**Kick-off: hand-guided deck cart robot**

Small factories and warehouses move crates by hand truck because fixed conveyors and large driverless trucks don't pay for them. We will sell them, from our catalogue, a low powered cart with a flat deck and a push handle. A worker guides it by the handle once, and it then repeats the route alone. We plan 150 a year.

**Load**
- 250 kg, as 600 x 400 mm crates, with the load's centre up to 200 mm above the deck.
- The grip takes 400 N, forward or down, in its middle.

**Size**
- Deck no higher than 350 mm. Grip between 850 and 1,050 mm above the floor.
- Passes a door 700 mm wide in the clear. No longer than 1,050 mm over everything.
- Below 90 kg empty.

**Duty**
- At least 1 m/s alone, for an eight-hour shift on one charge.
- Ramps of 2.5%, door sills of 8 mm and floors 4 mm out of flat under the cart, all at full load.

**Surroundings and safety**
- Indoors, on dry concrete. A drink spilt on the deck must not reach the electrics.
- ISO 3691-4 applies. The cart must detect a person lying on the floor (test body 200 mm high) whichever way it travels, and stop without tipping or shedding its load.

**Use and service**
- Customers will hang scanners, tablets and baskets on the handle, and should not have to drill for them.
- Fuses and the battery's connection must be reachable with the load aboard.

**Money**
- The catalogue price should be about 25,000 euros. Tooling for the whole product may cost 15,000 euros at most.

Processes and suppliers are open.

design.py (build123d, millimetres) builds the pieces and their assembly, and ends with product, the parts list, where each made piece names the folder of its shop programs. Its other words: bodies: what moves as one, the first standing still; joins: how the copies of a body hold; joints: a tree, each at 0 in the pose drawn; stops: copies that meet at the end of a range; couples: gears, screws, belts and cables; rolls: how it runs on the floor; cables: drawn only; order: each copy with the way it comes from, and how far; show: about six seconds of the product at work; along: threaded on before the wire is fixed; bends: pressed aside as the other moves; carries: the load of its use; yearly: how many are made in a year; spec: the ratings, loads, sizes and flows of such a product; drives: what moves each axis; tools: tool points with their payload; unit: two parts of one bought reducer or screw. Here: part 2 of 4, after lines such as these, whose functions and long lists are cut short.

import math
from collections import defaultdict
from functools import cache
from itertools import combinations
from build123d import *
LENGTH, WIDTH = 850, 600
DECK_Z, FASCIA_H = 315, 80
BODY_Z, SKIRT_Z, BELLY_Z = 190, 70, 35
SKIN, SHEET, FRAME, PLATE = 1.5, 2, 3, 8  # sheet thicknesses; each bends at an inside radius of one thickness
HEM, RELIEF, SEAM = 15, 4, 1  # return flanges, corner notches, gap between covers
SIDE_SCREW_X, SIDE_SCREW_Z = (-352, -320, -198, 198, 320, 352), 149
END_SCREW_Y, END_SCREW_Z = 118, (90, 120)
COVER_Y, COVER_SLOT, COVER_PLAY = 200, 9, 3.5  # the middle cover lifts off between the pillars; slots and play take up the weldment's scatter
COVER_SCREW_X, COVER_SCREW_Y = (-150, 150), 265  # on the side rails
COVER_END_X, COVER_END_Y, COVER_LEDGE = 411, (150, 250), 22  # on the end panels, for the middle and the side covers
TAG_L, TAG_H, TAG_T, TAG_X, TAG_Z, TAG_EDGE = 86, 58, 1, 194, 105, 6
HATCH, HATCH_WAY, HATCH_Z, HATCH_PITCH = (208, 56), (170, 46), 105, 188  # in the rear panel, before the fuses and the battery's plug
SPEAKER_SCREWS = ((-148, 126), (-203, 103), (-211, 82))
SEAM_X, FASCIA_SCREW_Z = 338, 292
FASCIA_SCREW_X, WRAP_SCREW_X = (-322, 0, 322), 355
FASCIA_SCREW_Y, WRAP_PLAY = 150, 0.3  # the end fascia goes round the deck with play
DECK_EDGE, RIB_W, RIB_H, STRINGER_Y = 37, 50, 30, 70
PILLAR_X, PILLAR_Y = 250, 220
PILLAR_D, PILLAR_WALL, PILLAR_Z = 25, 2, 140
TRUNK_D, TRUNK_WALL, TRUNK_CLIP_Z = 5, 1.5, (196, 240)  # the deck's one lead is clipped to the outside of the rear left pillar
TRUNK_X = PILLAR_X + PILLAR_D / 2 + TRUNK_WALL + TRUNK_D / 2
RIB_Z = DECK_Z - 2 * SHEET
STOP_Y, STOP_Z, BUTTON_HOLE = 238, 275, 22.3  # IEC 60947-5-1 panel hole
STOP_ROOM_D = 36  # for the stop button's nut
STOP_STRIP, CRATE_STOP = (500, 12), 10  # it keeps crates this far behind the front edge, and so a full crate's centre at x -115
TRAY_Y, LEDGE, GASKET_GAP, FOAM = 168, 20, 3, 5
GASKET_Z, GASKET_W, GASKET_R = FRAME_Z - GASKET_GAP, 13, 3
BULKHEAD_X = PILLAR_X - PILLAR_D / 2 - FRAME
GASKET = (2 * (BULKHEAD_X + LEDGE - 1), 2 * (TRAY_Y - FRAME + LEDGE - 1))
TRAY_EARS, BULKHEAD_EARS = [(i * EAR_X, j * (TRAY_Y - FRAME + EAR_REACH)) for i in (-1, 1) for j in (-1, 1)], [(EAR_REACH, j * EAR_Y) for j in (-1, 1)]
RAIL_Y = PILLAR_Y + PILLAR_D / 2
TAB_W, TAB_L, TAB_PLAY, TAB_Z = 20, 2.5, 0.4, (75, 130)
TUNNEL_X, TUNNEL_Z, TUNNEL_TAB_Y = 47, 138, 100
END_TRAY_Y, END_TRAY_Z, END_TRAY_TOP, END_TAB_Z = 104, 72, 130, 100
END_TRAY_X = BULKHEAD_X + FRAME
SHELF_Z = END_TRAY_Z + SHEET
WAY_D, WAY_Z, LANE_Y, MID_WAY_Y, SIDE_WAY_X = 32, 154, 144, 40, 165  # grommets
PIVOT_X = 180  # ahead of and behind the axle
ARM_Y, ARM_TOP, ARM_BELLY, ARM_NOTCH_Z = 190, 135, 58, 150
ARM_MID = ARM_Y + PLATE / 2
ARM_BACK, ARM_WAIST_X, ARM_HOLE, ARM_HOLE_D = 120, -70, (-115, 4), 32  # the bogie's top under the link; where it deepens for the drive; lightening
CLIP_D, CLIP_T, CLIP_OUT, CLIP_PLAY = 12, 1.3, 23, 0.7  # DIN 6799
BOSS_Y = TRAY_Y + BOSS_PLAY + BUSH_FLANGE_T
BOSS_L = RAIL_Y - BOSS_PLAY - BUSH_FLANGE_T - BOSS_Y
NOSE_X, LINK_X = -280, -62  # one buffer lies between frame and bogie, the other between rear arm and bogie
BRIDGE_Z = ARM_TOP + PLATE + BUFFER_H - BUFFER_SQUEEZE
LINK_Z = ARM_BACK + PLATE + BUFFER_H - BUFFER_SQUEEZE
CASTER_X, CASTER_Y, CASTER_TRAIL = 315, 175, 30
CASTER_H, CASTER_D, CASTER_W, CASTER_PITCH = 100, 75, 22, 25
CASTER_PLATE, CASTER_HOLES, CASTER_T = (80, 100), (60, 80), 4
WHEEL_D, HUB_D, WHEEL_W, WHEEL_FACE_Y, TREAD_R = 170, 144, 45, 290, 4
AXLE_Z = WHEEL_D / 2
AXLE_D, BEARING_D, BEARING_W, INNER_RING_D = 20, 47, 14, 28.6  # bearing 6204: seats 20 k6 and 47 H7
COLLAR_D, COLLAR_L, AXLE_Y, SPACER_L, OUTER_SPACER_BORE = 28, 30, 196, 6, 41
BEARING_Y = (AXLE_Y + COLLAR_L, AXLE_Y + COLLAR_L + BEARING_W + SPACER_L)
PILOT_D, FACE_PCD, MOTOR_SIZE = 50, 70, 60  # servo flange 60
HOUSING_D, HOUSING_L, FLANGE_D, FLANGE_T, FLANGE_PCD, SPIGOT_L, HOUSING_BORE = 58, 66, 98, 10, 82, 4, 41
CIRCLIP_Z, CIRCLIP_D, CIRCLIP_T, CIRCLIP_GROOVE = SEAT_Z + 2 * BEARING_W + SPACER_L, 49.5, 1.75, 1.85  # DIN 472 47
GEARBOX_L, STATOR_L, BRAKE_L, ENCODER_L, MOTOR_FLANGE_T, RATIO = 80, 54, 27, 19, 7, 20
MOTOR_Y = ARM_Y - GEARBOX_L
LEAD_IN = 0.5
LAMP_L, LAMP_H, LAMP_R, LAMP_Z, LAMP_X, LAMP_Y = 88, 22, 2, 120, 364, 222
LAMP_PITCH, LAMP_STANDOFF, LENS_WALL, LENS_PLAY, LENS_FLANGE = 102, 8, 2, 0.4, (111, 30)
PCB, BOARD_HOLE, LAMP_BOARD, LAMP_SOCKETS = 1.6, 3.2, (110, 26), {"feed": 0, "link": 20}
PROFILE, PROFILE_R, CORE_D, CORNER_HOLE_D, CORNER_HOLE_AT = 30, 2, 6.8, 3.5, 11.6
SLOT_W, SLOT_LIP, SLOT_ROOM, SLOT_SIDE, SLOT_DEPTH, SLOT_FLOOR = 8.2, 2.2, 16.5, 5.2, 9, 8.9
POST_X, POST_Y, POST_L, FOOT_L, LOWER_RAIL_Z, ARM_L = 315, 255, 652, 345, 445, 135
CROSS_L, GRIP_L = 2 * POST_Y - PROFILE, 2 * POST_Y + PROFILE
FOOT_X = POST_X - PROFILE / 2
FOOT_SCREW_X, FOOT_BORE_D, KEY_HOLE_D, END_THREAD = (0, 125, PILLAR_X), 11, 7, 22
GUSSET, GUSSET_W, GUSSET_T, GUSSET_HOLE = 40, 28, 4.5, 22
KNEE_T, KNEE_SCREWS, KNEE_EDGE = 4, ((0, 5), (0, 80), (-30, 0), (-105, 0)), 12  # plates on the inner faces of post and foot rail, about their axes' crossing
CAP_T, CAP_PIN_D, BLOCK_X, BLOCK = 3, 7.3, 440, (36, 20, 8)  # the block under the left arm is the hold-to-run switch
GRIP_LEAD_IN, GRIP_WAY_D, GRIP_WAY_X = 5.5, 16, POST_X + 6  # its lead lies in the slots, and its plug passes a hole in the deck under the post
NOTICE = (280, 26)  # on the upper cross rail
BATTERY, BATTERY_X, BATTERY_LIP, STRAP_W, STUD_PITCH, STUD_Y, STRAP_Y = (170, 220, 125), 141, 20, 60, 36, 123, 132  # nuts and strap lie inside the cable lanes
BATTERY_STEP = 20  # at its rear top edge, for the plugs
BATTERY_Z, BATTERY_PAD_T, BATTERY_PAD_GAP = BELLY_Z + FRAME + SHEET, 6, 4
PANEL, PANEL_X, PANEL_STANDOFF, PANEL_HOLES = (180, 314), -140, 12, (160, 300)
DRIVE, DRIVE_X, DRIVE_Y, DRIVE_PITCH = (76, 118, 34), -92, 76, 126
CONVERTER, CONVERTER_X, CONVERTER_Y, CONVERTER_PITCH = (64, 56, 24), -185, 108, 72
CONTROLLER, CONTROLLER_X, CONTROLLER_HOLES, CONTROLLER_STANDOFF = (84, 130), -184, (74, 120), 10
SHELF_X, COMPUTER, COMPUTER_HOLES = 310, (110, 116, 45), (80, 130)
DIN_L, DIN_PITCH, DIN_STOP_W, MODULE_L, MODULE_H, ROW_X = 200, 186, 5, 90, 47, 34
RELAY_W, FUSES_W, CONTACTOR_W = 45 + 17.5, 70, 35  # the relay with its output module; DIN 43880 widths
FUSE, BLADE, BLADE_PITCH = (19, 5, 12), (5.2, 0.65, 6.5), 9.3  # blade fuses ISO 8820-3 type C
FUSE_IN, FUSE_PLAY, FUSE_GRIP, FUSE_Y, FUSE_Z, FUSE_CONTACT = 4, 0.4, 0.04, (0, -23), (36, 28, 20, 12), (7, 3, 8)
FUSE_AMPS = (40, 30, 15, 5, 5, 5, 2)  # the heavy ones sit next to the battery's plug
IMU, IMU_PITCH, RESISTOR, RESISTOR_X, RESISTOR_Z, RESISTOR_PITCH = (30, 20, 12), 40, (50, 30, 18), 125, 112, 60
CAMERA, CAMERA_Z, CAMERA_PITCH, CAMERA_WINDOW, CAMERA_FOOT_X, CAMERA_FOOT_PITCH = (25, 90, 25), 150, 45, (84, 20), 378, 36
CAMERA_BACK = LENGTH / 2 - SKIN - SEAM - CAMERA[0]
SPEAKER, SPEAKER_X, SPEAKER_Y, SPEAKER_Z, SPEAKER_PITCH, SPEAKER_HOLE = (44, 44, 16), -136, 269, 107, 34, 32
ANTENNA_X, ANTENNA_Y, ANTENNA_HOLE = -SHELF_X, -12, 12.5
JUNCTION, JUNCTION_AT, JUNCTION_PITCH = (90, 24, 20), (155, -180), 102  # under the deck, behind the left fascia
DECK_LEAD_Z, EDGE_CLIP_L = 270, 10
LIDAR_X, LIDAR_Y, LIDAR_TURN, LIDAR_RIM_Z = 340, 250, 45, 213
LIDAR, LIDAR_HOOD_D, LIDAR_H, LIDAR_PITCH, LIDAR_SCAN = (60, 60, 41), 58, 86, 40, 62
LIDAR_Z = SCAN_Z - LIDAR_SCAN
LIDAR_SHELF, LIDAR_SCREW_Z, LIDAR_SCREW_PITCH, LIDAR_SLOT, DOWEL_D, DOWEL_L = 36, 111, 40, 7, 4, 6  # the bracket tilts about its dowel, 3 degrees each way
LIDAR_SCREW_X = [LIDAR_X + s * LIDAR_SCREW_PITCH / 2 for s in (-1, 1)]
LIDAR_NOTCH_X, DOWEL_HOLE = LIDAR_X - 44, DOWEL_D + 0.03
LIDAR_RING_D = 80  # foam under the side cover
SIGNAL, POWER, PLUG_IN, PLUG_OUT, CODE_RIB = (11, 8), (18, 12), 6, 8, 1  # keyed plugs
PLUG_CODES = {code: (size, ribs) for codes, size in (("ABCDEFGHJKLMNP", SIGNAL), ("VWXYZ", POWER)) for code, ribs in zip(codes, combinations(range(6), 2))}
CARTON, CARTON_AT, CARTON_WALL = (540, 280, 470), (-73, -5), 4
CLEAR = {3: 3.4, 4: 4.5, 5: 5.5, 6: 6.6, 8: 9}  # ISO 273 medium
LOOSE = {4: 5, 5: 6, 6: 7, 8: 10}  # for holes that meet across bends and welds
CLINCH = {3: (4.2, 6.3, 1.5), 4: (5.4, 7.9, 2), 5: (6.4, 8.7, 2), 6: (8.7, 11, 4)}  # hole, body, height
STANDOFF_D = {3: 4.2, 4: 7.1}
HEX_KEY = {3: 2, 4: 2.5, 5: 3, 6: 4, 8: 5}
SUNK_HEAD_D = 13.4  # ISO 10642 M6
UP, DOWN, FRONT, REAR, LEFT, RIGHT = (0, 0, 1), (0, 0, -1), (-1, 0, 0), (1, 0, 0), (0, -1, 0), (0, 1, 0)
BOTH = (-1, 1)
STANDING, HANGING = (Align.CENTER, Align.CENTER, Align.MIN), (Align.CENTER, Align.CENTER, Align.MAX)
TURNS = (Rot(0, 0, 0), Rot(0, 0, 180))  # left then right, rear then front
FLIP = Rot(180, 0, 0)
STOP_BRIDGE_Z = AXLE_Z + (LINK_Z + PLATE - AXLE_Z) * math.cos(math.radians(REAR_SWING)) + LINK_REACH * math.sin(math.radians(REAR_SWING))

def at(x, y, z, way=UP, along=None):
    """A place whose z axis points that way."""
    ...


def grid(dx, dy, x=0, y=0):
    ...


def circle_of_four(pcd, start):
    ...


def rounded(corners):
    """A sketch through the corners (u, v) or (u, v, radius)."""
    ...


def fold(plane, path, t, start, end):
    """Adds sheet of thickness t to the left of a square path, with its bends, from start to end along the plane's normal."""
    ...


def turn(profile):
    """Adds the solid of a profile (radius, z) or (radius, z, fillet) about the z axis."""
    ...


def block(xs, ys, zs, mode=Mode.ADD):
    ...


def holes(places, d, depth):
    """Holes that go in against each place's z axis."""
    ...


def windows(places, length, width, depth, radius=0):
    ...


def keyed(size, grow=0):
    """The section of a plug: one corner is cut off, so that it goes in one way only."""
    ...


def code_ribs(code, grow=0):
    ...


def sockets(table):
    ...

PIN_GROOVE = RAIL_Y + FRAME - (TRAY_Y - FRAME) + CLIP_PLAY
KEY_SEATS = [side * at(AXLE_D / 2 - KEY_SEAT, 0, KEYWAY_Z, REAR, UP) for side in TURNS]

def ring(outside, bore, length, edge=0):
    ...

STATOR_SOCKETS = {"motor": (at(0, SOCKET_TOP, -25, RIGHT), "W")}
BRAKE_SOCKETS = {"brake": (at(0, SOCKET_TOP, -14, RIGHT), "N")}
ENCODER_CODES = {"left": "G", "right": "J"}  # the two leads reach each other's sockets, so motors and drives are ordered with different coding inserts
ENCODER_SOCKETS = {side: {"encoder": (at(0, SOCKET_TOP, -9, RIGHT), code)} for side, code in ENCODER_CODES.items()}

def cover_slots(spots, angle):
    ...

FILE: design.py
@cache
def make_side_cover():
    """The slot's floor over one side rail, with open notches for the pillars and the deck's lead."""
    x, inner, notch = LENGTH / 2, -COVER_Y - SEAM, (PILLAR_X - PILLAR_D / 2 - COVER_PLAY, TRUNK_X + TRUNK_D / 2 + COVER_PLAY)
    with BuildPart() as cover:
        with BuildSketch():
            add(rounded([(-x, inner, SEAM), (-x, -WIDTH / 2, 2 * SKIN), (x, -WIDTH / 2, 2 * SKIN), (x, inner, SEAM)]))
            with Locations(*[(s * sum(notch) / 2, inner) for s in BOTH]):
                RectangleRounded(notch[1] - notch[0], 2 * (RAIL_Y + COVER_PLAY + inner), PILLAR_D / 2, mode=Mode.SUBTRACT)
            with Locations((LIDAR_X, -LIDAR_Y)):
                Circle(LIDAR_HOOD_D / 2 + COVER_PLAY, mode=Mode.SUBTRACT)
            cover_slots([(u, -COVER_SCREW_Y) for u in COVER_SCREW_X], 90)
            cover_slots([(s * COVER_END_X, -COVER_END_Y[1]) for s in BOTH], 0)
        extrude(amount=SKIN)
    return cover.part


@cache
def make_gasket():
    """Keeps what is spilt on the slot cover out of the battery and electronics bays, which are vented at the sides"""
    with BuildPart() as gasket:
        with BuildSketch():
            RectangleRounded(*GASKET, GASKET_W + GASKET_R)
            RectangleRounded(*(v - 2 * GASKET_W for v in GASKET), GASKET_R, mode=Mode.SUBTRACT)
        extrude(amount=FOAM)
    return gasket.part


@cache
def make_scanner_ring():
    """Sits round the lidar's collar, and closes the gap between it and the side cover"""
    return ring(LIDAR_RING_D, LIDAR_HOOD_D, FOAM)


JUNCTION_STUDS = [(JUNCTION_AT[0] + s * JUNCTION_PITCH / 2, JUNCTION_AT[1]) for s in BOTH]


@cache
def make_deck():
    x, y, low, notch = LENGTH / 2 - SKIN, WIDTH / 2 - SKIN, DECK_Z - DECK_EDGE, 2 * SHEET + 1
    with BuildPart() as deck:
        fold(Plane.YZ, [(y, low), (y, DECK_Z), (-y, DECK_Z), (-y, low)], SHEET, notch - x, x - notch)
        fold(Plane.XZ, [(x, low), (x, DECK_Z), (-x, DECK_Z), (-x, low)], SHEET, notch - y, y - notch)
        for side in TURNS:
            holes([side * at(u, -y, FASCIA_SCREW_Z, LEFT) for u in (-WRAP_SCREW_X, *FASCIA_SCREW_X, WRAP_SCREW_X)], CLINCH[5][0], SHEET)
            holes([side * at(x, s * FASCIA_SCREW_Y, FASCIA_SCREW_Z, REAR) for s in BOTH], CLINCH[5][0], SHEET)
            holes([side * at(x, STOP_Y, STOP_Z, REAR)], STOP_ROOM_D, SHEET)
        holes([(u, v, DECK_Z) for u, v in grid(2 * PILLAR_X, 2 * PILLAR_Y)], LOOSE[8], SHEET)
        for u in FOOT_SCREW_X:  # the handle's nuts sit in the ribs, and between them in the deck
            holes([(u, s * POST_Y, DECK_Z) for s in BOTH], LOOSE[6] if u in (0, PILLAR_X) else CLINCH[6][0], SHEET)
        holes([(GRIP_WAY_X, -POST_Y, DECK_Z)], GRIP_WAY_D, SHEET)
        holes([(u, v, DECK_Z) for u, v in JUNCTION_STUDS], 4, SHEET)
    return deck.part


@cache
def make_deck_rib():
    half, x = WIDTH / 2 - SKIN - SHEET - TAB_PLAY, RIB_W / 2
    with BuildPart() as rib:
        fold(Plane.XZ, [(x, -RIB_H), (x, 0), (-x, 0), (-x, -RIB_H)], SHEET, -half, half)
        for s in BOTH:  # the ends clear the deck's bends
            block((-x, x), (s * (half - RELIEF), s * half), (-2 * SHEET - 1, 0), Mode.SUBTRACT)
        holes([(0, s * PILLAR_Y, 0) for s in BOTH], LOOSE[8], SHEET)
        holes([(0, s * POST_Y, 0) for s in BOTH], CLINCH[6][0], SHEET)
    return rib.part


@cache
def make_deck_stringer():
    """Passes a load on the deck's middle to the ribs over the pillars"""
    half, y = (PILLAR_X - RIB_W) / 2, RIB_W / 2
    with BuildPart() as stringer:
        fold(Plane.YZ, [(y, -RIB_H), (y, 0), (-y, 0), (-y, -RIB_H)], SHEET, -half, half)
    return stringer.part


@cache
def make_stop_strip():
    """Stands on the deck near its front edge, and is welded along its front, clear of the crates"""
    half, height = STOP_STRIP[0] / 2, STOP_STRIP[1]
    with BuildPart() as strip:
        extrude(Plane.YZ * rounded([(-half, 0), (half, 0), (half, height, 4), (-half, height, 4)]), SHEET, dir=REAR)
    return strip.part


@cache
def make_side_fascia():
    low, half = DECK_Z - FASCIA_H, SEAM_X - SEAM / 2
    with BuildPart() as fascia:
        fold(Plane.YZ, [(0, DECK_Z), (0, low), (HEM, low)], SKIN, -half, half)
        holes([at(x, 0, FASCIA_SCREW_Z, LEFT) for x in FASCIA_SCREW_X], LOOSE[5], SKIN)
    return fascia.part


@cache
def make_end_fascia():
    low, y, wrap = DECK_Z - FASCIA_H, WIDTH / 2 + WRAP_PLAY, SEAM_X + SEAM / 2 - LENGTH / 2
    with BuildPart() as fascia:
        fold(Plane.XY, [(wrap, -y), (0, -y), (0, y), (wrap, y)], SKIN, low + RELIEF, DECK_Z)
        fold(Plane.XZ, [(-HEM, low), (0, low), (0, low + RELIEF)], SKIN, RELIEF - y, y - RELIEF)
        fold(Plane.YZ, [(-y, low + RELIEF), (-y, low), (HEM - y, low)], SKIN, wrap, -RELIEF)
        fold(Plane.YZ, [(y - HEM, low), (y, low), (y, low + RELIEF)], SKIN, wrap, -RELIEF)
        windows([Pos(-HEM, s * (y - HEM), low + SKIN) * Rot(0, 0, s * 45) for s in BOTH], 2 * (HEM - RELIEF + 0.5) * math.sqrt(2), 1, SKIN)  # mitres
        holes([at(WRAP_SCREW_X - LENGTH / 2, s * y, FASCIA_SCREW_Z, (0, s, 0)) for s in BOTH] + [at(0, s * FASCIA_SCREW_Y, FASCIA_SCREW_Z, REAR) for s in BOTH], LOOSE[5], SKIN)
        holes([at(0, STOP_Y, STOP_Z, REAR)], BUTTON_HOLE, SKIN)
    return fascia.part


@cache
def make_lens():
    """Its nose fills the panel's window; z points inward from the panel's inner face."""
    length, height, rim = LAMP_L - 2 * LENS_PLAY, LAMP_H - 2 * LENS_PLAY, LAMP_STANDOFF - SKIN
    with BuildPart() as lens:
        with BuildSketch():
            RectangleRounded(*LENS_FLANGE, 3)
        extrude(amount=LENS_WALL)
        for z, amount in ((0, -SKIN), (LENS_WALL, rim - LENS_WALL)):
            with BuildSketch(Plane.XY.offset(z)):
                RectangleRounded(length, height, LAMP_R)
            extrude(amount=amount, taper=1)
        with BuildSketch(Plane.XY.offset(rim)):
            RectangleRounded(length - 2 * LENS_WALL, height - 2 * LENS_WALL, 1)
        extrude(amount=LENS_WALL - LAMP_STANDOFF, taper=1, mode=Mode.SUBTRACT)
        _, seat, floor, back, _ = lens.faces().filter_by(Plane.XY).sort_by(Axis.Z)
        fillet(floor.edges() + back.inner_wires()[0].edges(), 0.8)
        fillet(seat.inner_wires()[0].edges(), 0.3)
        holes([(s * LAMP_PITCH / 2, 0, LENS_WALL) for s in BOTH], STANDOFF_D[3] + 2 * LENS_PLAY, LENS_WALL)
    return lens.part


def bare_board(size, spots):
    with BuildPart() as board:
        with BuildSketch():
            Rectangle(*size)
            with Locations(*spots):
                Circle(BOARD_HOLE / 2, mode=Mode.SUBTRACT)
        extrude(amount=PCB)
    return board.part


@cache
def make_lamp_board():
    return bare_board(LAMP_BOARD, [(s * LAMP_PITCH / 2, 0) for s in BOTH])


# ---------------------------------------------------------------- handle; each length runs along z

@cache
def profile_section():
    top = PROFILE / 2
    flank = [(SLOT_W / 2, top + 1), (SLOT_W / 2, top - SLOT_LIP), (SLOT_ROOM / 2, top - SLOT_LIP, 0.5), (SLOT_ROOM / 2, top - SLOT_SIDE, 0.5), (SLOT_FLOOR / 2, top - SLOT_DEPTH, 0.5)]
    slot = rounded([(-u, *rest) for u, *rest in flank] + flank[::-1])
    with BuildSketch() as section:
        RectangleRounded(PROFILE, PROFILE, PROFILE_R)
        with PolarLocations(0, 4):
            add(slot, mode=Mode.SUBTRACT)
        Circle(CORE_D / 2, mode=Mode.SUBTRACT)
        with GridLocations(2 * CORNER_HOLE_AT, 2 * CORNER_HOLE_AT, 2, 2):
            Circle(CORNER_HOLE_D / 2, mode=Mode.SUBTRACT)
    return section.sketch


def keyed_length(length):
    """A length with a hole near each end, through which a key reaches the connector screws"""
    with BuildPart() as bar:
        extrude(profile_section(), length)
        holes([at(PROFILE / 2, 0, z, REAR) for z in (PROFILE / 2, length - PROFILE / 2)], KEY_HOLE_D, PROFILE)
    return bar.part


@cache
def make_post():
    return keyed_length(POST_L)


@cache
def make_grip():
    return keyed_length(GRIP_L)


@cache
def make_cross_rail():
    with BuildPart() as rail:
        extrude(profile_section(), CROSS_L)
    return rail.part


@cache
def make_handle_arm():
    with BuildPart() as arm:
        extrude(profile_section(), ARM_L)
        holes([at(0, 0, 0, DOWN), at(0, 0, ARM_L)], 8, END_THREAD)
    return arm.part


@cache
def make_foot_rail():
    tops = [at(PROFILE / 2, 0, FOOT_X - x, REAR) for x in FOOT_SCREW_X]
    with BuildPart() as rail:
        extrude(profile_section(), FOOT_L)
        holes([at(0, 0, 0, DOWN)], 8, END_THREAD)
        holes(tops, CLEAR[6], PROFILE)
        holes(tops, FOOT_BORE_D, SLOT_DEPTH)
    return rail.part


GUSSET_SCREWS = (at(GUSSET_HOLE, 0, GUSSET_T, UP), at(GUSSET_T, 0, GUSSET_HOLE, REAR, UP))


@cache
def make_corner_bracket():
    with BuildPart() as bracket:
        extrude(Plane.XZ * rounded([(0, 0), (GUSSET, 0), (GUSSET, GUSSET_T), (GUSSET_T, GUSSET), (0, GUSSET)]), GUSSET_W / 2, both=True)
        block((GUSSET_T, GUSSET), (3 - GUSSET_W / 2, GUSSET_W / 2 - 3), (GUSSET_T, GUSSET), Mode.SUBTRACT)
        holes(GUSSET_SCREWS, CLEAR[6], GUSSET_T)
    return bracket.part


@cache
def make_knee_plate():
    """With the corner bracket it takes a post's 124 N m: its screws push across the slots, so it can't slip along them"""
    edge, toe, top = PROFILE / 2 - 1, KNEE_SCREWS[3][0] - KNEE_EDGE, KNEE_SCREWS[1][1] + KNEE_EDGE
    with BuildPart() as plate:
        extrude(rounded([(edge, -edge, 3), (edge, top, 3), (-edge, top, 3), (-edge, edge + GUSSET, 10), (-edge - GUSSET, edge, 10), (toe, edge, 3), (toe, -edge, 3)]), KNEE_T, dir=UP)
        holes([(u, v, KNEE_T) for u, v in KNEE_SCREWS], CLEAR[6], KNEE_T)
    return plate.part


@cache
def make_slot_nut():
    """z = 0 is the profile's face, and the slot runs along x."""
    flank = [(4, -0.7), (4, -SLOT_LIP), (7.8, -SLOT_LIP), (7.8, -5), (5.6, -7.2)]
    with BuildPart() as nut:
        extrude(Plane.YZ * rounded([(-u, v) for u, v in flank] + flank[::-1]), 8, both=True)
        Hole(3)
    return nut.part


@cache
def make_end_cap():
    with BuildPart() as cap:
        with BuildSketch():
            RectangleRounded(PROFILE, PROFILE, PROFILE_R)
        extrude(amount=CAP_T)
        chamfer(cap.edges().group_by(Axis.Z)[-1], 0.8)
        Cylinder(CAP_PIN_D / 2, 8, align=HANGING)
    return cap.part


@cache
def make_grip_switch():
    """Its nose lies in the arm's slot, keys it and lets the lead out."""
    with BuildPart() as switch:
        Box(*BLOCK, align=STANDING)
        chamfer(switch.edges().group_by(Axis.Z)[-1], 2)
        with Locations((0, 0, BLOCK[2])):
            CounterBoreHole(CLEAR[6] / 2, FOOT_BORE_D / 2, BLOCK[2] - GUSSET_T)
        block((-BLOCK[0] / 2, 8 - BLOCK[0] / 2), (-4, 4), (-8, 0))
    return switch.part


@cache
def make_notice():
    """Warns that an empty cart tips forward when it is pushed hard against a sill"""
    with BuildPart() as notice:
        with BuildSketch():
            RectangleRounded(*NOTICE, 2)
        extrude(amount=TAG_T)
    return notice.part


@cache
def make_slot_strip(length):
    """Shuts the slot over the switch's lead. z = 0 is the profile's face, and the slot runs along x"""
    wall, barb, play = 0.8, 0.7, 0.1
    leg, catch = SLOT_W / 2 - play, -SLOT_LIP - play
    flank = [(leg + 1, wall), (leg + 1, 0), (leg, 0), (leg, catch), (leg + barb, catch), (leg + barb, catch - wall), (leg - 0.3, -5), (leg - wall, -5), (leg - wall, 0)]
    with BuildPart() as strip:
        extrude(Plane.YZ * rounded(flank + [(-u, v) for u, v in flank[::-1]]), length, dir=REAR)
    return strip.part


@cache
def make_carton():
    with BuildPart() as carton:
        Box(*CARTON, align=STANDING)
        fillet(carton.edges(), 6)
        with Locations((0, 0, CARTON_WALL)):
            Box(*(v - 2 * CARTON_WALL for v in CARTON), align=STANDING, mode=Mode.SUBTRACT)
    return carton.part


# ---------------------------------------------------------------- mountings of the electrics

@cache
def make_battery_tray():
    x, y = BATTERY[0] / 2 + SHEET + 2.5, BATTERY[1] / 2
    with BuildPart() as tray:
        fold(Plane.XZ, [(-x, BATTERY_LIP), (-x, 0), (x, 0), (x, BATTERY_LIP)], SHEET, -y, y)
        with BuildSketch():
            RectangleRounded(STRAP_W, 2 * STRAP_Y, 4)
        extrude(amount=SHEET)
        holes([(u, v, SHEET) for u, v in grid(STUD_PITCH, 2 * STUD_Y)], CLEAR[6], SHEET)
    return tray.part


@cache
def make_battery_strap():
    y, top = BATTERY[1] / 2 + 0.3, BATTERY[2] + BATTERY_PAD_GAP
    with BuildPart() as strap:
        fold(Plane.YZ, [(-STRAP_Y, 0), (-y, 0), (-y, top), (y, top), (y, 0), (STRAP_Y, 0)], SHEET, -STRAP_W / 2, STRAP_W / 2)
        holes([(u, v, SHEET) for u, v in grid(STUD_PITCH, 2 * STUD_Y)], LOOSE[6], SHEET)
    return strap.part


@cache
def make_battery_pad():
    with BuildPart() as pad:
        with BuildSketch():
            RectangleRounded(STRAP_W - 10, BATTERY[1] - 30, 3)
        extrude(amount=BATTERY_PAD_T)
    return pad.part


DRIVE_SCREWS = [(DRIVE_X, s * DRIVE_Y + k * DRIVE_PITCH / 2) for s in BOTH for k in BOTH]
CONVERTER_SCREWS = grid(CONVERTER_PITCH, 2 * CONVERTER_Y, CONVERTER_X)


@cache
def make_electronics_plate():
    with BuildPart() as plate:
        with BuildSketch():
            RectangleRounded(*PANEL, 5)
        extrude(amount=FRAME)
        holes([(x, y, FRAME) for x, y in grid(*PANEL_HOLES)], CLEAR[4], FRAME)
        holes([(x - PANEL_X, y, FRAME) for x, y in DRIVE_SCREWS + CONVERTER_SCREWS], CLINCH[4][0], FRAME)
        holes([(x - PANEL_X, y, FRAME) for x, y in grid(*CONTROLLER_HOLES, CONTROLLER_X)], STANDOFF_D[3], FRAME)
    return plate.part


@cache
def make_controller():
    return bare_board(CONTROLLER, grid(*CONTROLLER_HOLES))


LIDAR_THREADS = [at(x, y, 0, DOWN) for x, y in grid(LIDAR_PITCH, LIDAR_PITCH)]
LIDAR_FEET = [Rot(0, 0, LIDAR_TURN) * spot for spot in LIDAR_THREADS[:3]]  # the fourth lies over the side rail


@cache
def make_lidar_bracket():
    """Its origin lies under the lidar's axis. It tilts about the dowel, and two screws in slots clamp it."""
    wall, pivot = LIDAR_Y - RAIL_Y - FRAME, LIDAR_SCREW_Z - LIDAR_Z
    with BuildPart() as bracket:
        fold(Plane.YZ, [(wall, pivot - 10), (wall, 0), (-LIDAR_SHELF, 0)], FRAME, -LIDAR_SHELF, LIDAR_SHELF)
        with BuildSketch(Plane.XZ.offset(-wall)):
            with Locations((0, pivot)):
                Circle(DOWEL_HOLE / 2)
                with GridLocations(LIDAR_SCREW_PITCH, 0, 2, 1):
                    SlotOverall(LIDAR_SLOT, CLEAR[4], rotation=90)
        extrude(amount=FRAME, mode=Mode.SUBTRACT)
        holes([foot.position for foot in LIDAR_FEET], CLEAR[4], FRAME)
    return bracket.part


@cache
def make_camera_bracket():
    foot, high, half = CAMERA_BACK - CAMERA_FOOT_X, CAMERA_Z - SHELF_Z, CAMERA_PITCH / 2 + 5.5
    with BuildPart() as bracket:
        fold(Plane.XZ, [(0, high + 10), (0, 0), (foot + 10, 0)], SHEET, -half, half)
        holes([at(0, s * CAMERA_PITCH / 2, high, FRONT) for s in BOTH], CLEAR[3], SHEET)
        holes([(foot, s * CAMERA_FOOT_PITCH / 2, SHEET) for s in BOTH], CLEAR[4], SHEET)
    return bracket.part


@cache
def make_speaker_bracket():
    """Its origin lies under the corner, on the left panel's inner face."""
    middle, low, top = WIDTH / 2 - SKIN - SPEAKER_Y, SPEAKER_SCREWS[-1][1] - 7, SPEAKER_SCREWS[0][1] + 8
    with BuildPart() as bracket:
        fold(Plane.XY, [(SPEAKER_SCREWS[-1][0] - 8 - SPEAKER_X, 0), (0, 0), (0, middle + SPEAKER[0] / 2 + 2)], SKIN, low, top)
        holes([at(x - SPEAKER_X, 0, z, LEFT) for x, z in SPEAKER_SCREWS], CLINCH[3][0], SKIN)
        holes([at(0, middle + s * SPEAKER_PITCH / 2, SPEAKER_Z + s * SPEAKER_PITCH / 2, REAR) for s in BOTH], CLEAR[3], SKIN)
        holes([at(0, middle, SPEAKER_Z, REAR)], SPEAKER_HOLE, SKIN)
    return bracket.part


# ---------------------------------------------------------------- bought electrics

def on_top(z, **spots):
    return {name.replace("_", " "): (at(x, y, z), code) for name, (x, y, code) in spots.items()}


def on_back(z, **spots):
    return {name.replace("_", " "): (at(x, y, -z, DOWN), code) for name, (x, y, code) in spots.items()}


BUTTON_L, SWITCH_L = 36, 32
BATTERY_SOCKETS = {name: (at(BATTERY[0] / 2 - BATTERY_STEP, s * MID_WAY_Y, WAY_Z - BATTERY_Z, REAR), code) for name, s, code in (("data", -1, "L"), ("power", 1, "V"))}
DRIVE_SOCKETS = {side: on_top(DRIVE[2], motor=(24, 0, "W"), encoder=(24, 24, code), supply=(-22, 40, "Z"), link=(-22, 0, "H"), logic=(-22, -20, "C")) for side, code in ENCODER_CODES.items()}
CHOPPER_SOCKET = on_top(DRIVE[2], chopper=(-22, -40, "X"))
CONVERTER_SOCKETS = {volts: on_top(CONVERTER[2], input=(22, 0, "A"), output=(-22, 0, code)) for volts, code in ((5, "B"), (12, "D"))}
COMPUTER_SOCKETS = on_top(COMPUTER[2], controller=(38, -MID_WAY_Y, "K"), supply=(38, MID_WAY_Y, "D"), rear_lidar=(-45, -40, "F"), antenna=(-45, ANTENNA_Y, "J"),
                          camera=(-45, 14, "H"), front_lidar=(-45, 40, "P"))
# The switchgear has flat tops with three rows of sockets, 15 or more apart: two fingers pinch each plug across its row
RELAY_SOCKETS = on_top(MODULE_H, drives=(-ROW_X, -19.5, "C"), front_lidar=(-ROW_X, -6.5, "E"), deck=(-ROW_X, 6.5, "D"), battery=(-ROW_X, 19.5, "L"),
                       rear_lidar=(0, -19.5, "F"), chain=(0, -6.5, "M"), coil=(0, 6.5, "B"), supply=(0, 19.5, "A"),
                       release=(ROW_X, -19.5, "J"), reset=(ROW_X, -6.5, "G"), mode=(ROW_X, 6.5, "H"), pilot=(ROW_X, 19.5, "K"))
FUSE_SOCKETS = on_top(MODULE_H, contactor=(-ROW_X, -15, "Y"), relay=(0, -19, "A"), charge=(0, 15, "X"), chain=(ROW_X, -25, "M"), switch=(ROW_X, -5, "W"), five=(ROW_X, 9, "A"), twelve=(ROW_X, 21, "A"))
FUSE_SOCKETS["battery"] = (at(MODULE_L / 2, 24, HATCH_Z - SHELF_Z, REAR, UP), "V")  # it faces the hatch, as the fuses do
FUSE_SEATS = [at(MODULE_L / 2, y, z, REAR) for y in FUSE_Y for z in FUSE_Z][:len(FUSE_AMPS)]
BLADE_ROOTS = [Pos(s * BLADE_PITCH / 2, 0, -FUSE_IN) for s in BOTH]
CONTACTOR_SOCKETS = on_top(MODULE_H, left=(-ROW_X, -8, "Z"), right=(-ROW_X, 8, "Z"), supply=(0, -8, "Y"), coil=(0, 8, "B"))
JUNCTION_SOCKETS = on_top(JUNCTION[2], front_stop=(-33, 0, "E"), grip=(-11, 0, "G"), rear_stop=(11, 0, "F"), trunk=(33, 0, "D"))
IMU_SOCKETS = on_top(IMU[2], lead=(0, 0, "K"))
RESISTOR_SOCKETS = {"lead": (at(12, RESISTOR[1] / 2, RESISTOR[2] / 2 + 1, RIGHT), "X")}
LIDAR_SOCKETS = {name: (at(x, LIDAR[1] / 2, 21, RIGHT), code) for name, x, code in (("data", -5, "P"), ("safety", 17, "E"))}
CAMERA_SOCKETS = {"lead": (at(0, 37, 0, REAR), "H")}
SPEAKER_SOCKETS = {"lead": (at(0, SPEAKER[1] / 2, SPEAKER[2] / 2, RIGHT), "M")}
STOP_SOCKETS, RESET_SOCKETS, MODE_SOCKETS = (on_back(BUTTON_L, lead=(0, 0, code)) for code in "EGH")
SWITCH_SOCKETS = on_back(SKIN + SWITCH_L, lead=(0, 0, "W"))
CHARGE_SOCKETS = on_back(SKIN + SWITCH_L, power=(0, 9, "X"), pilot=(0, -10, "K"))
RELEASE_SOCKETS = on_back(SKIN + SWITCH_L, left=(-12.5, 10, "N"), right=(12.5, 10, "N"), relay=(-12.5, -10, "J"))


def eared_box(size, spots, d, table, fins=()):
    """A cased unit on a 2 mm base with screw holes."""
    with BuildPart() as unit:
        with BuildSketch():
            RectangleRounded(*size[:2], 3)
        extrude(amount=size[2])
        with BuildSketch():
            RectangleRounded(*(max(size[k], 2 * max(abs(s[k]) for s in spots) + 2 * d) for k in (0, 1)), 3)
        extrude(amount=2)
        for x in fins:
            block((x - 1.5, x + 1.5), (-size[1] / 2, size[1] / 2), (size[2] - 6, size[2]), Mode.SUBTRACT)
        holes([(x, y, 2) for x, y in spots], CLEAR[d], 2)
        sockets(table)
    return unit.part


@cache
def make_servo_drive(side):
    return eared_box(DRIVE, [(0, s * DRIVE_PITCH / 2) for s in BOTH], 4, DRIVE_SOCKETS[side] | CHOPPER_SOCKET, (-6, 0, 6))


@cache
def make_converter(volts):
    return eared_box(CONVERTER, [(s * CONVERTER_PITCH / 2, 0) for s in BOTH], 4, CONVERTER_SOCKETS[volts], (-9, -3, 3, 9))


@cache
def make_computer():
    return eared_box(COMPUTER, grid(*COMPUTER_HOLES), 4, COMPUTER_SOCKETS, range(-30, 25, 6))


@cache
def make_inertial_unit():
    return eared_box(IMU, [(s * IMU_PITCH / 2, 0) for s in BOTH], 3, IMU_SOCKETS)


@cache
def make_brake_resistor():
    return eared_box(RESISTOR, [(s * RESISTOR_PITCH / 2, 0) for s in BOTH], 4, RESISTOR_SOCKETS, (-18, -12, -6, 0))


@cache
def make_junction_box():
    return eared_box(JUNCTION, [(s * JUNCTION_PITCH / 2, 0) for s in BOTH], 4, JUNCTION_SOCKETS)


@cache
def make_battery():
    with BuildPart() as battery:
        with BuildSketch():
            RectangleRounded(*BATTERY[:2], 6)
        extrude(amount=BATTERY[2])
        block((BATTERY[0] / 2 - BATTERY_STEP, BATTERY[0] / 2), (-BATTERY[1] / 2, BATTERY[1] / 2), (BATTERY[2] - BATTERY_STEP, BATTERY[2]), Mode.SUBTRACT)
        sockets(BATTERY_SOCKETS)
    return battery.part


@cache
def make_din_rail():
    """IEC 60715 top hat 35 x 7.5"""
    flank = [(13.5, 0), (13.5, 6.5), (17.5, 6.5), (17.5, 7.5), (12.5, 7.5), (12.5, 1)]
    with BuildPart() as rail:
        extrude(Plane.XZ * rounded(flank + [(-u, v) for u, v in flank[::-1]]), DIN_L / 2, both=True)
        holes([(0, s * DIN_PITCH / 2, 1) for s in BOTH], CLEAR[4], 1)
    return rail.part


def din_module(width, table, body=((MODULE_L / 2, 3), (MODULE_L / 2, MODULE_H)), fuses=()):
    flank = [(17.5, 7.5), (17.5, 6.5), (16, 6.5), (16, 3), *body]
    with BuildPart() as module:
        extrude(Plane.XZ * rounded(flank + [(-u, v) for u, v in flank[::-1]]), width / 2 - 0.1, both=True)
        sockets(table)
        windows(fuses, FUSE[0] + FUSE_PLAY, FUSE[1] + FUSE_PLAY, FUSE_IN)
        windows([seat * root for seat in fuses for root in BLADE_ROOTS], FUSE_CONTACT[0], FUSE_CONTACT[1] - FUSE_GRIP, FUSE_CONTACT[2])
    return module.part


@cache
def make_safety_relay():
    return din_module(RELAY_W, RELAY_SOCKETS)


@cache
def make_fuse_block():
    return din_module(FUSES_W, FUSE_SOCKETS, fuses=FUSE_SEATS)


@cache
def make_fuse():
    with BuildPart() as fuse:
        with Locations((0, 0, -FUSE_IN)):
            Box(*FUSE, align=STANDING)
        chamfer(fuse.edges().group_by(Axis.Z)[0], LEAD_IN)
        with Locations(*BLADE_ROOTS):
            Box(*BLADE, align=HANGING)
    return fuse.part


@cache
def make_fuse_contact():
    """One of the holder's sockets, each of which grips a blade."""
    with BuildPart() as contact:
        Box(*FUSE_CONTACT, align=HANGING)
        windows([Location()], BLADE[0], BLADE[1] - FUSE_GRIP, BLADE[2] + LEAD_IN)
    return contact.part


@cache
def make_contactor():
    return din_module(CONTACTOR_W, CONTACTOR_SOCKETS)


@cache
def make_rail_stop():
    return din_module(DIN_STOP_W, {}, ((22.5, 3), (22.5, 35)))


@cache
def make_lidar():
    """Blind for 45 degrees to each side of its sockets; the window lies between collar and cap."""
    r, sill, rim = LIDAR_HOOD_D / 2, LIDAR_SCAN - 6, LIDAR_RIM_Z - LIDAR_Z
    with BuildPart() as lidar:
        with BuildSketch():
            RectangleRounded(*LIDAR[:2], 6)
        extrude(amount=LIDAR[2])
        turn([(0, LIDAR[2]), (r, LIDAR[2]), (r, sill), (r - 4, sill), (r - 2, rim), (r, rim), (r, LIDAR_H, 3), (0, LIDAR_H)])
        holes(LIDAR_THREADS, 4, 8)
        sockets(LIDAR_SOCKETS)
    return lidar.part


@cache
def make_camera():
    """Looks along -x, with its back at the origin."""
    with BuildPart() as camera:
        with BuildSketch(Plane.YZ):
            RectangleRounded(*CAMERA[1:], 10)
        extrude(amount=-CAMERA[0])
        holes([at(-CAMERA[0], y, 0, FRONT) for y in (-32, -17, 10, 32)], 9, 1)
        holes([at(0, s * CAMERA_PITCH / 2, 0, REAR) for s in BOTH], 3, 6)
        sockets(CAMERA_SOCKETS)
    return camera.part


@cache
def make_speaker():
    with BuildPart() as speaker:
        with BuildSketch():
            RectangleRounded(*SPEAKER[:2], 3)
        extrude(amount=SPEAKER[2])
        Cone(15, 5, 5, align=STANDING, mode=Mode.SUBTRACT)
        holes([at(s * SPEAKER_PITCH / 2, -s * SPEAKER_PITCH / 2, 0, DOWN) for s in BOTH], 3, 7)
        sockets(SPEAKER_SOCKETS)
    return speaker.part


@cache
def make_antenna():
    with BuildPart() as antenna:
        turn([(0, 11), (21, 11, 6), (23, 0), (6, 0), (6, -9), (0, -9)])
    return antenna.part

@cache
def make_stop_button():
    with BuildPart() as button:
        turn([(8.05, 8), (15, 8, 1), (15, 2), (30, 2), (30, 0), (11, 0), (11, -BUTTON_L), (0, -BUTTON_L), (0, -4), (8.05, -4)])
        sockets(STOP_SOCKETS)
    return button.part


@cache
def make_stop_head():
    with BuildPart() as head:
        turn([(0, 26), (20, 24, 5), (20, 14), (8, 13), (8, 0), (0, 0)])
    return head.part


@cache
def make_push_button():
    with BuildPart() as button:
        turn([(0, 5), (9, 5, 1), (9, 2.5), (13, 2.5), (14, 0), (11, 0), (11, -BUTTON_L), (0, -BUTTON_L)])
        sockets(RESET_SOCKETS)
    return button.part


@cache
def make_mode_switch():
    with BuildPart() as switch:
        turn([(0, 8), (9, 8, 1), (9, 2.5), (13, 2.5), (14, 0), (11, 0), (11, -BUTTON_L), (0, -BUTTON_L)])
        block((-1, 1), (-4, 4), (-10, 8), Mode.SUBTRACT)  # for its key
        sockets(MODE_SOCKETS)
    return switch.part


def panel_block(width, table):
    """A contact block behind the panel, with a threaded neck through it."""
    block((-width / 2, width / 2), (-20, 20), (-SKIN - SWITCH_L, -SKIN))
    Cylinder(11, 12)
    sockets(table)


@cache
def make_charge_socket():
    with BuildPart() as socket:
        panel_block(40, CHARGE_SOCKETS)
        holes([(s * 4.5, 2, 6) for s in BOTH], 2.5, 14)  # the live contacts lie deep in these
        holes([(s * 2.5, -5, 6) for s in BOTH], 1.5, 14)  # the pilot pair, which the charger's plug bridges
    return socket.part


@cache
def make_main_switch():
    with BuildPart() as switch:
        panel_block(40, SWITCH_SOCKETS)
        block((-9.5, 9.5), (-3, 3), (6, 18))
    return switch.part


@cache
def make_release_switch():
    with BuildPart() as switch:
        panel_block(44, RELEASE_SOCKETS)
        block((-1, 1), (-4, 4), (-10, 6), Mode.SUBTRACT)  # for its key
    return switch.part


@cache
def make_plug(code):
    size = PLUG_CODES[code][0]
    with BuildPart() as plug:
        extrude(keyed(size, 0.02), -PLUG_IN)  # its contacts grip the socket's
        chamfer(plug.edges().group_by(Axis.Z)[0], LEAD_IN)
        extrude(code_ribs(code, 0.2), PLUG_IN, dir=DOWN, mode=Mode.SUBTRACT)
        Box(size[0] + 1, size[1] + 1, PLUG_OUT, align=STANDING)
    return plug.part


@cache
def make_grommet():
    """For a hole of 32 in 3 mm sheet, which lies from z = -3 to 0."""
    r, lip, bore = WAY_D / 2, WAY_D / 2 + 2, WAY_D / 2 - 3
    with BuildPart() as grommet:
        turn([(bore, 2), (lip, 2), (lip, 0), (r, 0), (r, -FRAME), (lip, -FRAME), (lip, -FRAME - 2), (bore, -FRAME - 2)])
    return grommet.part


@cache
def make_pillar_clip():
    """Springs round the pillar, and has an open eye for the deck's lead."""
    r, eye, reach = PILLAR_D / 2, TRUNK_D / 2, TRUNK_X - PILLAR_X
    with BuildPart() as clip:
        with BuildSketch():
            Circle(r + TRUNK_WALL)
            with Locations((reach, 0)):
                Circle(eye + TRUNK_WALL)
                Circle(eye, mode=Mode.SUBTRACT)
                Rectangle(TRUNK_D, TRUNK_D - 1.5, align=(Align.MIN, Align.CENTER), mode=Mode.SUBTRACT)
            Circle(r - 0.02, mode=Mode.SUBTRACT)
            Rectangle(PILLAR_D, PILLAR_D - 7, align=(Align.MAX, Align.CENTER), mode=Mode.SUBTRACT)
        extrude(amount=4, both=True)
    return clip.part


@cache
def make_edge_clip():
    """Grips the edge of a rib, which stands on z = 0 along y, and carries a lead across it."""
    drop = DECK_Z - SHEET - RIB_H - DECK_LEAD_Z
    with BuildPart() as clip:
        with BuildSketch(Plane.YZ):
            with Locations((0, 8 - drop / 2)):
                Rectangle(EDGE_CLIP_L, drop + 2)
            Rectangle(4, drop, align=(Align.CENTER, Align.MAX))
            with Locations((0, -drop)):
                Circle(4)
                Circle(2.5, mode=Mode.SUBTRACT)
                Rectangle(2.5, 5, align=(Align.CENTER, Align.MAX), mode=Mode.SUBTRACT)
        extrude(amount=3, both=True)
        block((0.02 - SHEET / 2, SHEET / 2 - 0.02), (-EDGE_CLIP_L / 2, EDGE_CLIP_L / 2), (0, drop), Mode.SUBTRACT)
    return clip.part


@cache
def make_cable_clip():
    """Sticks on a wall at z = 0, and holds a bundle that runs along x."""
    reach, bore = TRAY_Y - FRAME - LANE_Y, WAY_D / 2 - 3
    with BuildPart() as clip:
        with BuildSketch():
            RectangleRounded(20, 24, 2)
        extrude(amount=2)
        with BuildSketch(Plane.YZ):
            Rectangle(8, reach, align=(Align.CENTER, Align.MIN))
            with Locations((0, reach)):
                Circle(bore + 1.5)
                Circle(bore, mode=Mode.SUBTRACT)
                Rectangle(3, WAY_D, align=(Align.CENTER, Align.MIN), mode=Mode.SUBTRACT)
        extrude(amount=4, both=True)
    return clip.part


# ---------------------------------------------------------------- standard fasteners

def screw(d, length, head, key):
    """A head profile on a shank, with a hexagon socket."""
    top = head[-1][1]
    with BuildPart() as piece:
        turn([(0, -length), (d / 2 - 0.5, -length), (d / 2, 0.5 - length), *head, (0, top)])
        with BuildSketch(Plane.XY.offset(top)):
            RegularPolygon(key / 2, 6, major_radius=False)
        extrude(amount=-0.35 * d, mode=Mode.SUBTRACT)
    return piece.part


@cache
def make_button_screw(d, length):
    r, k = {3: 5.7, 4: 7.6, 5: 9.5, 6: 10.5, 8: 14}[d] / 2, 0.55 * d
    return screw(d, length, [(d / 2, 0), (r, 0), (r, 0.15 * k), (0.8 * r, 0.65 * k, 0.6 * d), (0.48 * r, k)], HEX_KEY[d])


@cache
def make_cap_screw(d, length):
    r = {5: 8.5, 6: 10, 8: 13}[d] / 2
    return screw(d, length, [(d / 2, 0), (r, 0), (r, 0.9 * d), (r - 0.1 * d, d)], HEX_KEY[d] + 1)


@cache
def make_wheel_screw():
    return screw(6, 16, [(3, 3 - SUNK_HEAD_D / 2), (SUNK_HEAD_D / 2, 0)], HEX_KEY[6])


@cache
def make_clinch_nut(d):
    shank, body, height = CLINCH[d]
    with BuildPart() as nut:
        Cylinder(body / 2, height, align=STANDING)
        Cylinder(shank / 2, 0.9, align=HANGING)
        Hole(d / 2)
    return nut.part


@cache
def make_standoff(d, length):
    return ring(STANDOFF_D[d], d, length)


@cache
def make_pin(d, length):
    with BuildPart() as pin:
        Cylinder(d / 2, length, align=STANDING)
        chamfer(pin.edges().group_by(Axis.Z)[-1], 0.4)
    return pin.part


@cache
def make_nut(d, flats, height, collar=0):
    with BuildPart() as nut:
        with BuildSketch():
            RegularPolygon(flats / 2, 6, major_radius=False)
        extrude(amount=height)
        Cylinder(flats / 2 - 0.3, height + collar, align=STANDING)
        Hole(d / 2)
    return nut.part


@cache
def make_e_clip():
    with BuildPart() as clip:
        with BuildSketch():
            Circle(CLIP_OUT / 2)
            Circle(CLIP_D / 2, mode=Mode.SUBTRACT)
            with Locations((CLIP_OUT / 2, 0)):
                Rectangle(CLIP_OUT, 10.3, mode=Mode.SUBTRACT)
        extrude(amount=CLIP_T)
    return clip.part


# ---------------------------------------------------------------- layout: where each copy stands, on which body, and what joins it

PLACES, WHERE, BODIES, JOINS = defaultdict(list), {}, defaultdict(list, chassis=[]), []
TERMINALS, PLUGS = {}, {}


def place(piece, spots, body="chassis", join=None):
    """Adds copies of a piece, and gives their names. join: (kind, the copy or copies that each is joined to)."""
    names = []
    for spot in spots:
        PLACES[piece].append(spot)
        names.append(name := f"{piece}-{len(PLACES[piece])}")
        WHERE[name] = spot
        BODIES[body].append(name)
        JOINS.extend([name, other, join[0]] for other in (join or ())[1:])
    return names


def one(piece, spot, body="chassis", join=None):
    return place(piece, [spot], body, join)[0]


def clinch(d, screws, grip, sheet):
    """Clinch nuts in the far side of a sheet, grip behind the heads of these screws."""
    return place(f"Clinch nut M{d}", [s * Pos(0, 0, -grip) * FLIP for s in screws], join=("press", sheet))


def plug_name(code):
    return f"{'Power' if PLUG_CODES[code][0] == POWER else 'Signal'} plug {code}"


def wire_up(label, unit, table, body="chassis"):
    """A plug in each socket of a unit; its top is the terminal of that name."""
    plugs = []
    for name, (spot, code) in table.items():
        plugs.append(one(plug_name(code), WHERE[unit] * spot, body, ("press", unit)))
        TERMINALS[f"{label} {name}"] = (body, WHERE[plugs[-1]] * Pos(0, 0, PLUG_OUT))
    return plugs


def axis(spot, way=UP):
    return tuple(round(v, 3) + 0 for v in (spot * Pos(way)).position - spot.position)


def put(copies, way, travel):
    return [{"put": [copies] if isinstance(copies, str) else copies, "from": way, "travel": travel}]


def fit(copies, travel=30, way=UP):
    """Steps that bring copies in along their own axes."""
    groups = defaultdict(list)
    for name in [copies] if isinstance(copies, str) else copies:
        groups[axis(WHERE[name], way)].append(name)
    return [step for along, names in groups.items() for step in put(names, along, travel)]


def enter(copies, way, reach, then, travel):
    """A step round a corner: the copies come along one line, and go the last reach along another."""
    return [{"put": [copies] if isinstance(copies, str) else copies, "path": [tuple(Vector(way) * reach), tuple(Vector(then) * travel)]}]


def first(copy):
    return [{"put": [copy]}]


def group(name, steps, way, travel):
    return [{"group": name, "steps": steps}, *put("@" + name, way, travel)]


SIDES = (("left", -1), ("right", 1))
ENDS = (("rear", 1), ("front", -1))
SIDE_SCREWS = [at(x, -WIDTH / 2, SIDE_SCREW_Z, LEFT) for x in SIDE_SCREW_X]
END_SCREWS = [at(LENGTH / 2, s * END_SCREW_Y, z, REAR) for s in BOTH for z in END_SCREW_Z]
RAIL_COVER_SCREWS = [at(x, -COVER_SCREW_Y, BODY_Z) for x in COVER_SCREW_X]
END_COVER_SCREWS = [at(COVER_END_X, s * y, BODY_Z) for s in BOTH for y in COVER_END_Y]
DIN_SCREWS = [at(SHELF_X, s * DIN_PITCH / 2, SHELF_Z + 1) for s in BOTH]
COMPUTER_SCREWS = [at(x, y, SHELF_Z + 2) for x, y in grid(*COMPUTER_HOLES, -SHELF_X)]
CAMERA_FOOT_SCREWS = [at(-CAMERA_FOOT_X, s * CAMERA_FOOT_PITCH / 2, SHELF_Z + SHEET) for s in BOTH]
LIDAR_SCREWS = [at(x, -RAIL_Y - 2 * FRAME, LIDAR_SCREW_Z, LEFT) for x in LIDAR_SCREW_X]
RESISTOR_SCREWS = [at(s * RESISTOR_PITCH / 2 - RESISTOR_X, RAIL_Y + FRAME + 2, RESISTOR_Z, RIGHT) for s in BOTH]
EAR_SPOTS = [[Pos(x, y) for x, y in TRAY_EARS], *([end * Pos(BULKHEAD_X + x, y) for x, y in BULKHEAD_EARS] for end in TURNS)]
IMU_SCREWS = [at(s * IMU_PITCH / 2, 0, TUNNEL_Z + 2) for s in BOTH]


def lay_frame():
    """The weldment: MIG stitch welds along the tabbed joints, powder coated afterwards."""
    tray = one("Tray", Location())
    standoffs = place("Plate standoff", [at(x, y, BELLY_Z) for x, y in grid(*PANEL_HOLES, PANEL_X)], join=("press", tray))
    studs = place("Battery stud", [at(x, y, BELLY_Z) for x, y in grid(STUD_PITCH, 2 * STUD_Y, BATTERY_X)], join=("press", tray))
    tunnel = one("Motor tunnel", Location(), join=("weld", tray))
    bulkheads = place("Bulkhead", [end * Pos(BULKHEAD_X, 0) for end in TURNS], join=("weld", tray))
    posts = [place("Cover standoff", [p * Pos(0, 0, GASKET_Z - FRAME) for p in spots], join=("press", sheet)) for spots, sheet in zip(EAR_SPOTS, [tray, *bulkheads])]
    steps = first(tray) + put(standoffs + studs + posts[0], DOWN, 30)
    steps += group("tunnel", first(tunnel) + fit(clinch(3, IMU_SCREWS, 2 + SHEET, tunnel), 120), UP, 200)
    for (name, s), bulkhead, pair in zip(ENDS, bulkheads, posts[1:]):
        steps += group(f"{name} bulkhead", first(bulkhead) + put(pair, DOWN, 160), (s, 0, 0), 30)
    trays, rails, after_coating = [], [], []
    for (name, s), end, bulkhead, screws in zip(ENDS, TURNS, bulkheads, (DIN_SCREWS, COMPUTER_SCREWS + CAMERA_FOOT_SCREWS)):
        trays.append(one("End tray", end * Pos(END_TRAY_X, 0), join=("weld", bulkhead)))
        nuts = clinch(5, [end * p for p in END_SCREWS], SKIN + SHEET, trays[-1]) + clinch(4, screws, screws[0].position.Z - END_TRAY_Z, trays[-1])
        steps += group(f"{name} tray", first(trays[-1]) + fit(nuts, 200), (s, 0, 0), 30)
    for (name, s), side in zip(SIDES, TURNS):
        rails.append(one("Side rail", side * Pos(0, -RAIL_Y), join=("weld", *bulkheads)))
        bridges = [one("Stop bridge", at(LINK_X, s * ARM_MID, STOP_BRIDGE_Z, UP, (s, 0, 0)), join=("weld", tray, rails[-1])),
                   one("Nose bridge", at(NOSE_X, s * ARM_MID, BRIDGE_Z + PLATE * (s < 0), (0, 0, s)), join=("weld", bulkheads[1], rails[-1]))]
        side_nuts = clinch(5, [side * p for p in SIDE_SCREWS], SKIN + FRAME, rails[-1])
        top_nuts = clinch(4, [side * p for p in RAIL_COVER_SCREWS], SKIN + FRAME, rails[-1])
        lidar_nuts = clinch(4, [side * p for p in LIDAR_SCREWS], 2 * FRAME, rails[-1])
        bench = first(rails[-1]) + enter(side_nuts, (0, -s, 0), 15, DOWN, 120) + fit(lidar_nuts) + fit(top_nuts, 150)
        if name == "right":
            bench += fit(clinch(4, RESISTOR_SCREWS, 2 + FRAME, rails[-1]))
        steps += put(bridges, (0, s, 0), 80) + group(f"{name} rail", bench, (0, s, 0), 30)
    for x, y in grid(2, 2):
        pillar = one("Pillar", Pos(x * PILLAR_X, y * PILLAR_Y, PILLAR_Z), join=("weld", bulkheads[x < 0], rails[y > 0]))
        plug = one("Pillar plug", Pos(x * PILLAR_X, y * PILLAR_Y, RIB_Z), join=("weld", pillar))
        cap = one("Tube cap", WHERE[pillar], join=("press", pillar))
        steps += put(pillar, UP, 80) + put(plug, UP, 30)
        after_coating += enter(cap, DOWN, 13, (x, -y / 4, 0), 200)
    steps += after_coating
    ways = [end * at(END_TRAY_X, s * y, WAY_Z, REAR) for end in TURNS for s in BOTH for y in (MID_WAY_Y, LANE_Y)]
    ways += [at(-SIDE_WAY_X, s * y, WAY_Z, (0, s, 0)) for s in BOTH for y in (TRAY_Y, RAIL_Y + FRAME)]
    steps += [step for name in place("Grommet", ways) for step in enter(name, axis(WHERE[name], DOWN), 15, UP, 200)]
    steps += fit(place("Buffer", [at(NOSE_X, s * ARM_MID, BRIDGE_Z, DOWN) for s in BOTH]), 150)
    return steps


CASTERS = []


def lay_caster(name, x, y, body):
    top = Pos(x, y, CASTER_H)
    axle = (x + CASTER_TRAIL, y, CASTER_D / 2)
    plate, fork = one("Caster plate", top, body), one("Caster fork", top, f"{name} fork")
    wheels = place("Caster wheel", [Pos(axle) * at(0, s * CASTER_PITCH / 2, 0, RIGHT) for s in BOTH], f"{name} rollers")
    screws = place("Caster screw", [top * at(u, v, -CASTER_T, DOWN) for u, v in grid(*CASTER_HOLES)], body)
    CASTERS.append((name, body, (x, y, CASTER_H), axle, wheels))
    return put([plate, fork, *wheels], DOWN, 120) + fit(screws, 120)


def lay_arm(piece, pad, end, s, body):
    """An arm with its pivot boss and caster pad: the steps that weld it, those that bush it, and those that pin it into the frame."""
    out, inward = (0, s, 0), (0, -s, 0)
    on_pivot = lambda y, way=out: at(end * PIVOT_X, s * y, AXLE_Z, way, DOWN)
    arm = one(piece, at(0, s * ARM_MID + PLATE / 2, AXLE_Z, LEFT), body)
    boss = one("Pivot boss", on_pivot(BOSS_Y), body, ("weld", arm))
    pad = one(pad, at(end * CASTER_X, s * CASTER_Y, CASTER_H, UP, (s, 0, 0)), body, ("weld", arm))
    bushes = place("Bush", [on_pivot(BOSS_Y, inward), on_pivot(BOSS_Y + BOSS_L)], body, ("press", boss))
    pin, clip = one("Pivot pin", on_pivot(RAIL_Y + FRAME)), one("E-clip", on_pivot(RAIL_Y + FRAME - PIN_GROOVE, inward))
    pinning = fit(pin, 150) + [{"put": [clip], "path": [(0, 0, CLIP_OUT), (0, -s * CLIP_OUT, 0), (0, 0, 200)]}]
    return arm, first(arm) + put(boss, out, 60) + put(pad, DOWN, 30), fit(bushes), pinning


def lay_rear_arm(name, s):
    """It goes in before the bogie, on which its nose comes to lie."""
    body, seat = f"{name} rear arm", Pos(LINK_X, s * ARM_MID, LINK_Z)
    arm, steps, bushing, pinning = lay_arm("Rear arm", "Rear pad", 1, s, body)
    steps += put(one("Link seat", seat, body, ("weld", arm)), FRONT, 60) + bushing + fit(one("Buffer", seat * FLIP, body))
    return group(body, steps + lay_caster(f"rear {name}", CASTER_X, s * CASTER_Y, body), DOWN, 200) + pinning


def lay_bogie(name, s):
    """One side's arm with its drive, wheel and front caster."""
    bogie, wheel, rotor, out = f"{name} bogie", f"{name} wheel", f"{name} rotor", (0, s, 0)
    inward = (0, -s, 0)
    on_axle = lambda y: at(0, s * y, AXLE_Z, out, (-s, 0, 0))
    arm, steps, bushing, pinning = lay_arm("Bogie arm", "Front pad", -1, s, bogie)
    steps += fit(place("Buffer pad", [Pos(NOSE_X, s * ARM_MID, ARM_TOP), Pos(LINK_X, s * ARM_MID, ARM_BACK)], bogie, ("weld", arm))) + bushing

    face = on_axle(ARM_Y + PLATE)
    housing = one("Housing", face, bogie)
    axle = one("Axle", on_axle(AXLE_Y), wheel)
    bearings = [[one("Outer ring", on_axle(y), bogie), one("Inner ring", on_axle(y), wheel, ("press", axle))] for y in BEARING_Y]
    spacers = place("Inner spacer", [on_axle(y + BEARING_W) for y in BEARING_Y], wheel)
    outer_spacer = one("Outer spacer", on_axle(BEARING_Y[0] + BEARING_W), bogie)
    circlip = one("Circlip", face * Pos(0, 0, CIRCLIP_Z), bogie)
    cartridge = first(housing) + put(bearings[0], out, 60) + put([spacers[0], outer_spacer], out, 50) + put(bearings[1], out, 40) + put(circlip, out, 20) + put(axle, inward, 110)
    steps += group(f"{name} bearing unit", cartridge, out, 30)
    steps += fit(place("Housing screw", [face * Pos(x, y, FLANGE_T) for x, y in circle_of_four(FLANGE_PCD, 0)], bogie), 100)

    gearbox = [one("Gearbox case", on_axle(ARM_Y), bogie), one("Gearbox output", on_axle(ARM_Y), wheel), one("Gearbox input", on_axle(ARM_Y), rotor)]
    steps += put(gearbox, inward, 60) + fit(place("Gearbox screw", [face * Pos(x, y, FLANGE_T) for x, y in circle_of_four(FACE_PCD, 45)], bogie), 110)
    stator, brake, encoder = (one(piece, on_axle(MOTOR_Y - back), bogie) for piece, back in (("Stator", 0), ("Brake", STATOR_L), ("Encoder" if s < 0 else "Right encoder", STATOR_L + BRAKE_L)))
    steps += put([stator, brake, encoder, one("Rotor", on_axle(MOTOR_Y), rotor)], inward, 50)
    steps += fit(place("Motor screw", [on_axle(MOTOR_Y - MOTOR_FLANGE_T) * at(x, y, 0, DOWN) for x, y in circle_of_four(FACE_PCD, 45)], bogie), 120)
    PLUGS[name] = [p for unit, table in ((stator, STATOR_SOCKETS), (brake, BRAKE_SOCKETS), (encoder, ENCODER_SOCKETS[name])) for p in wire_up(name, unit, table, bogie)]

    keys = place("Key", [on_axle(AXLE_Y) * seat for seat in KEY_SEATS], wheel)
    hub = one("Hub", on_axle(WHEEL_FACE_Y), wheel)
    tread = one("Tread", on_axle(WHEEL_FACE_Y), wheel, ("overmould", hub))
    steps += put(spacers[1], out, 40) + fit(keys, 60) + lay_caster(f"front {name}", -CASTER_X, s * CASTER_Y, bogie)
    tyred = first(hub) + [{"put": [tread], "in_place": "poured"}]
    wheel_steps = group(f"{name} tyred wheel", tyred, out, 80) + fit(one("End washer", on_axle(WHEEL_FACE_Y), wheel)) + fit(one("Wheel screw", on_axle(WHEEL_FACE_Y), wheel))
    return group(f"{name} drive", steps, DOWN, 200) + pinning + wheel_steps
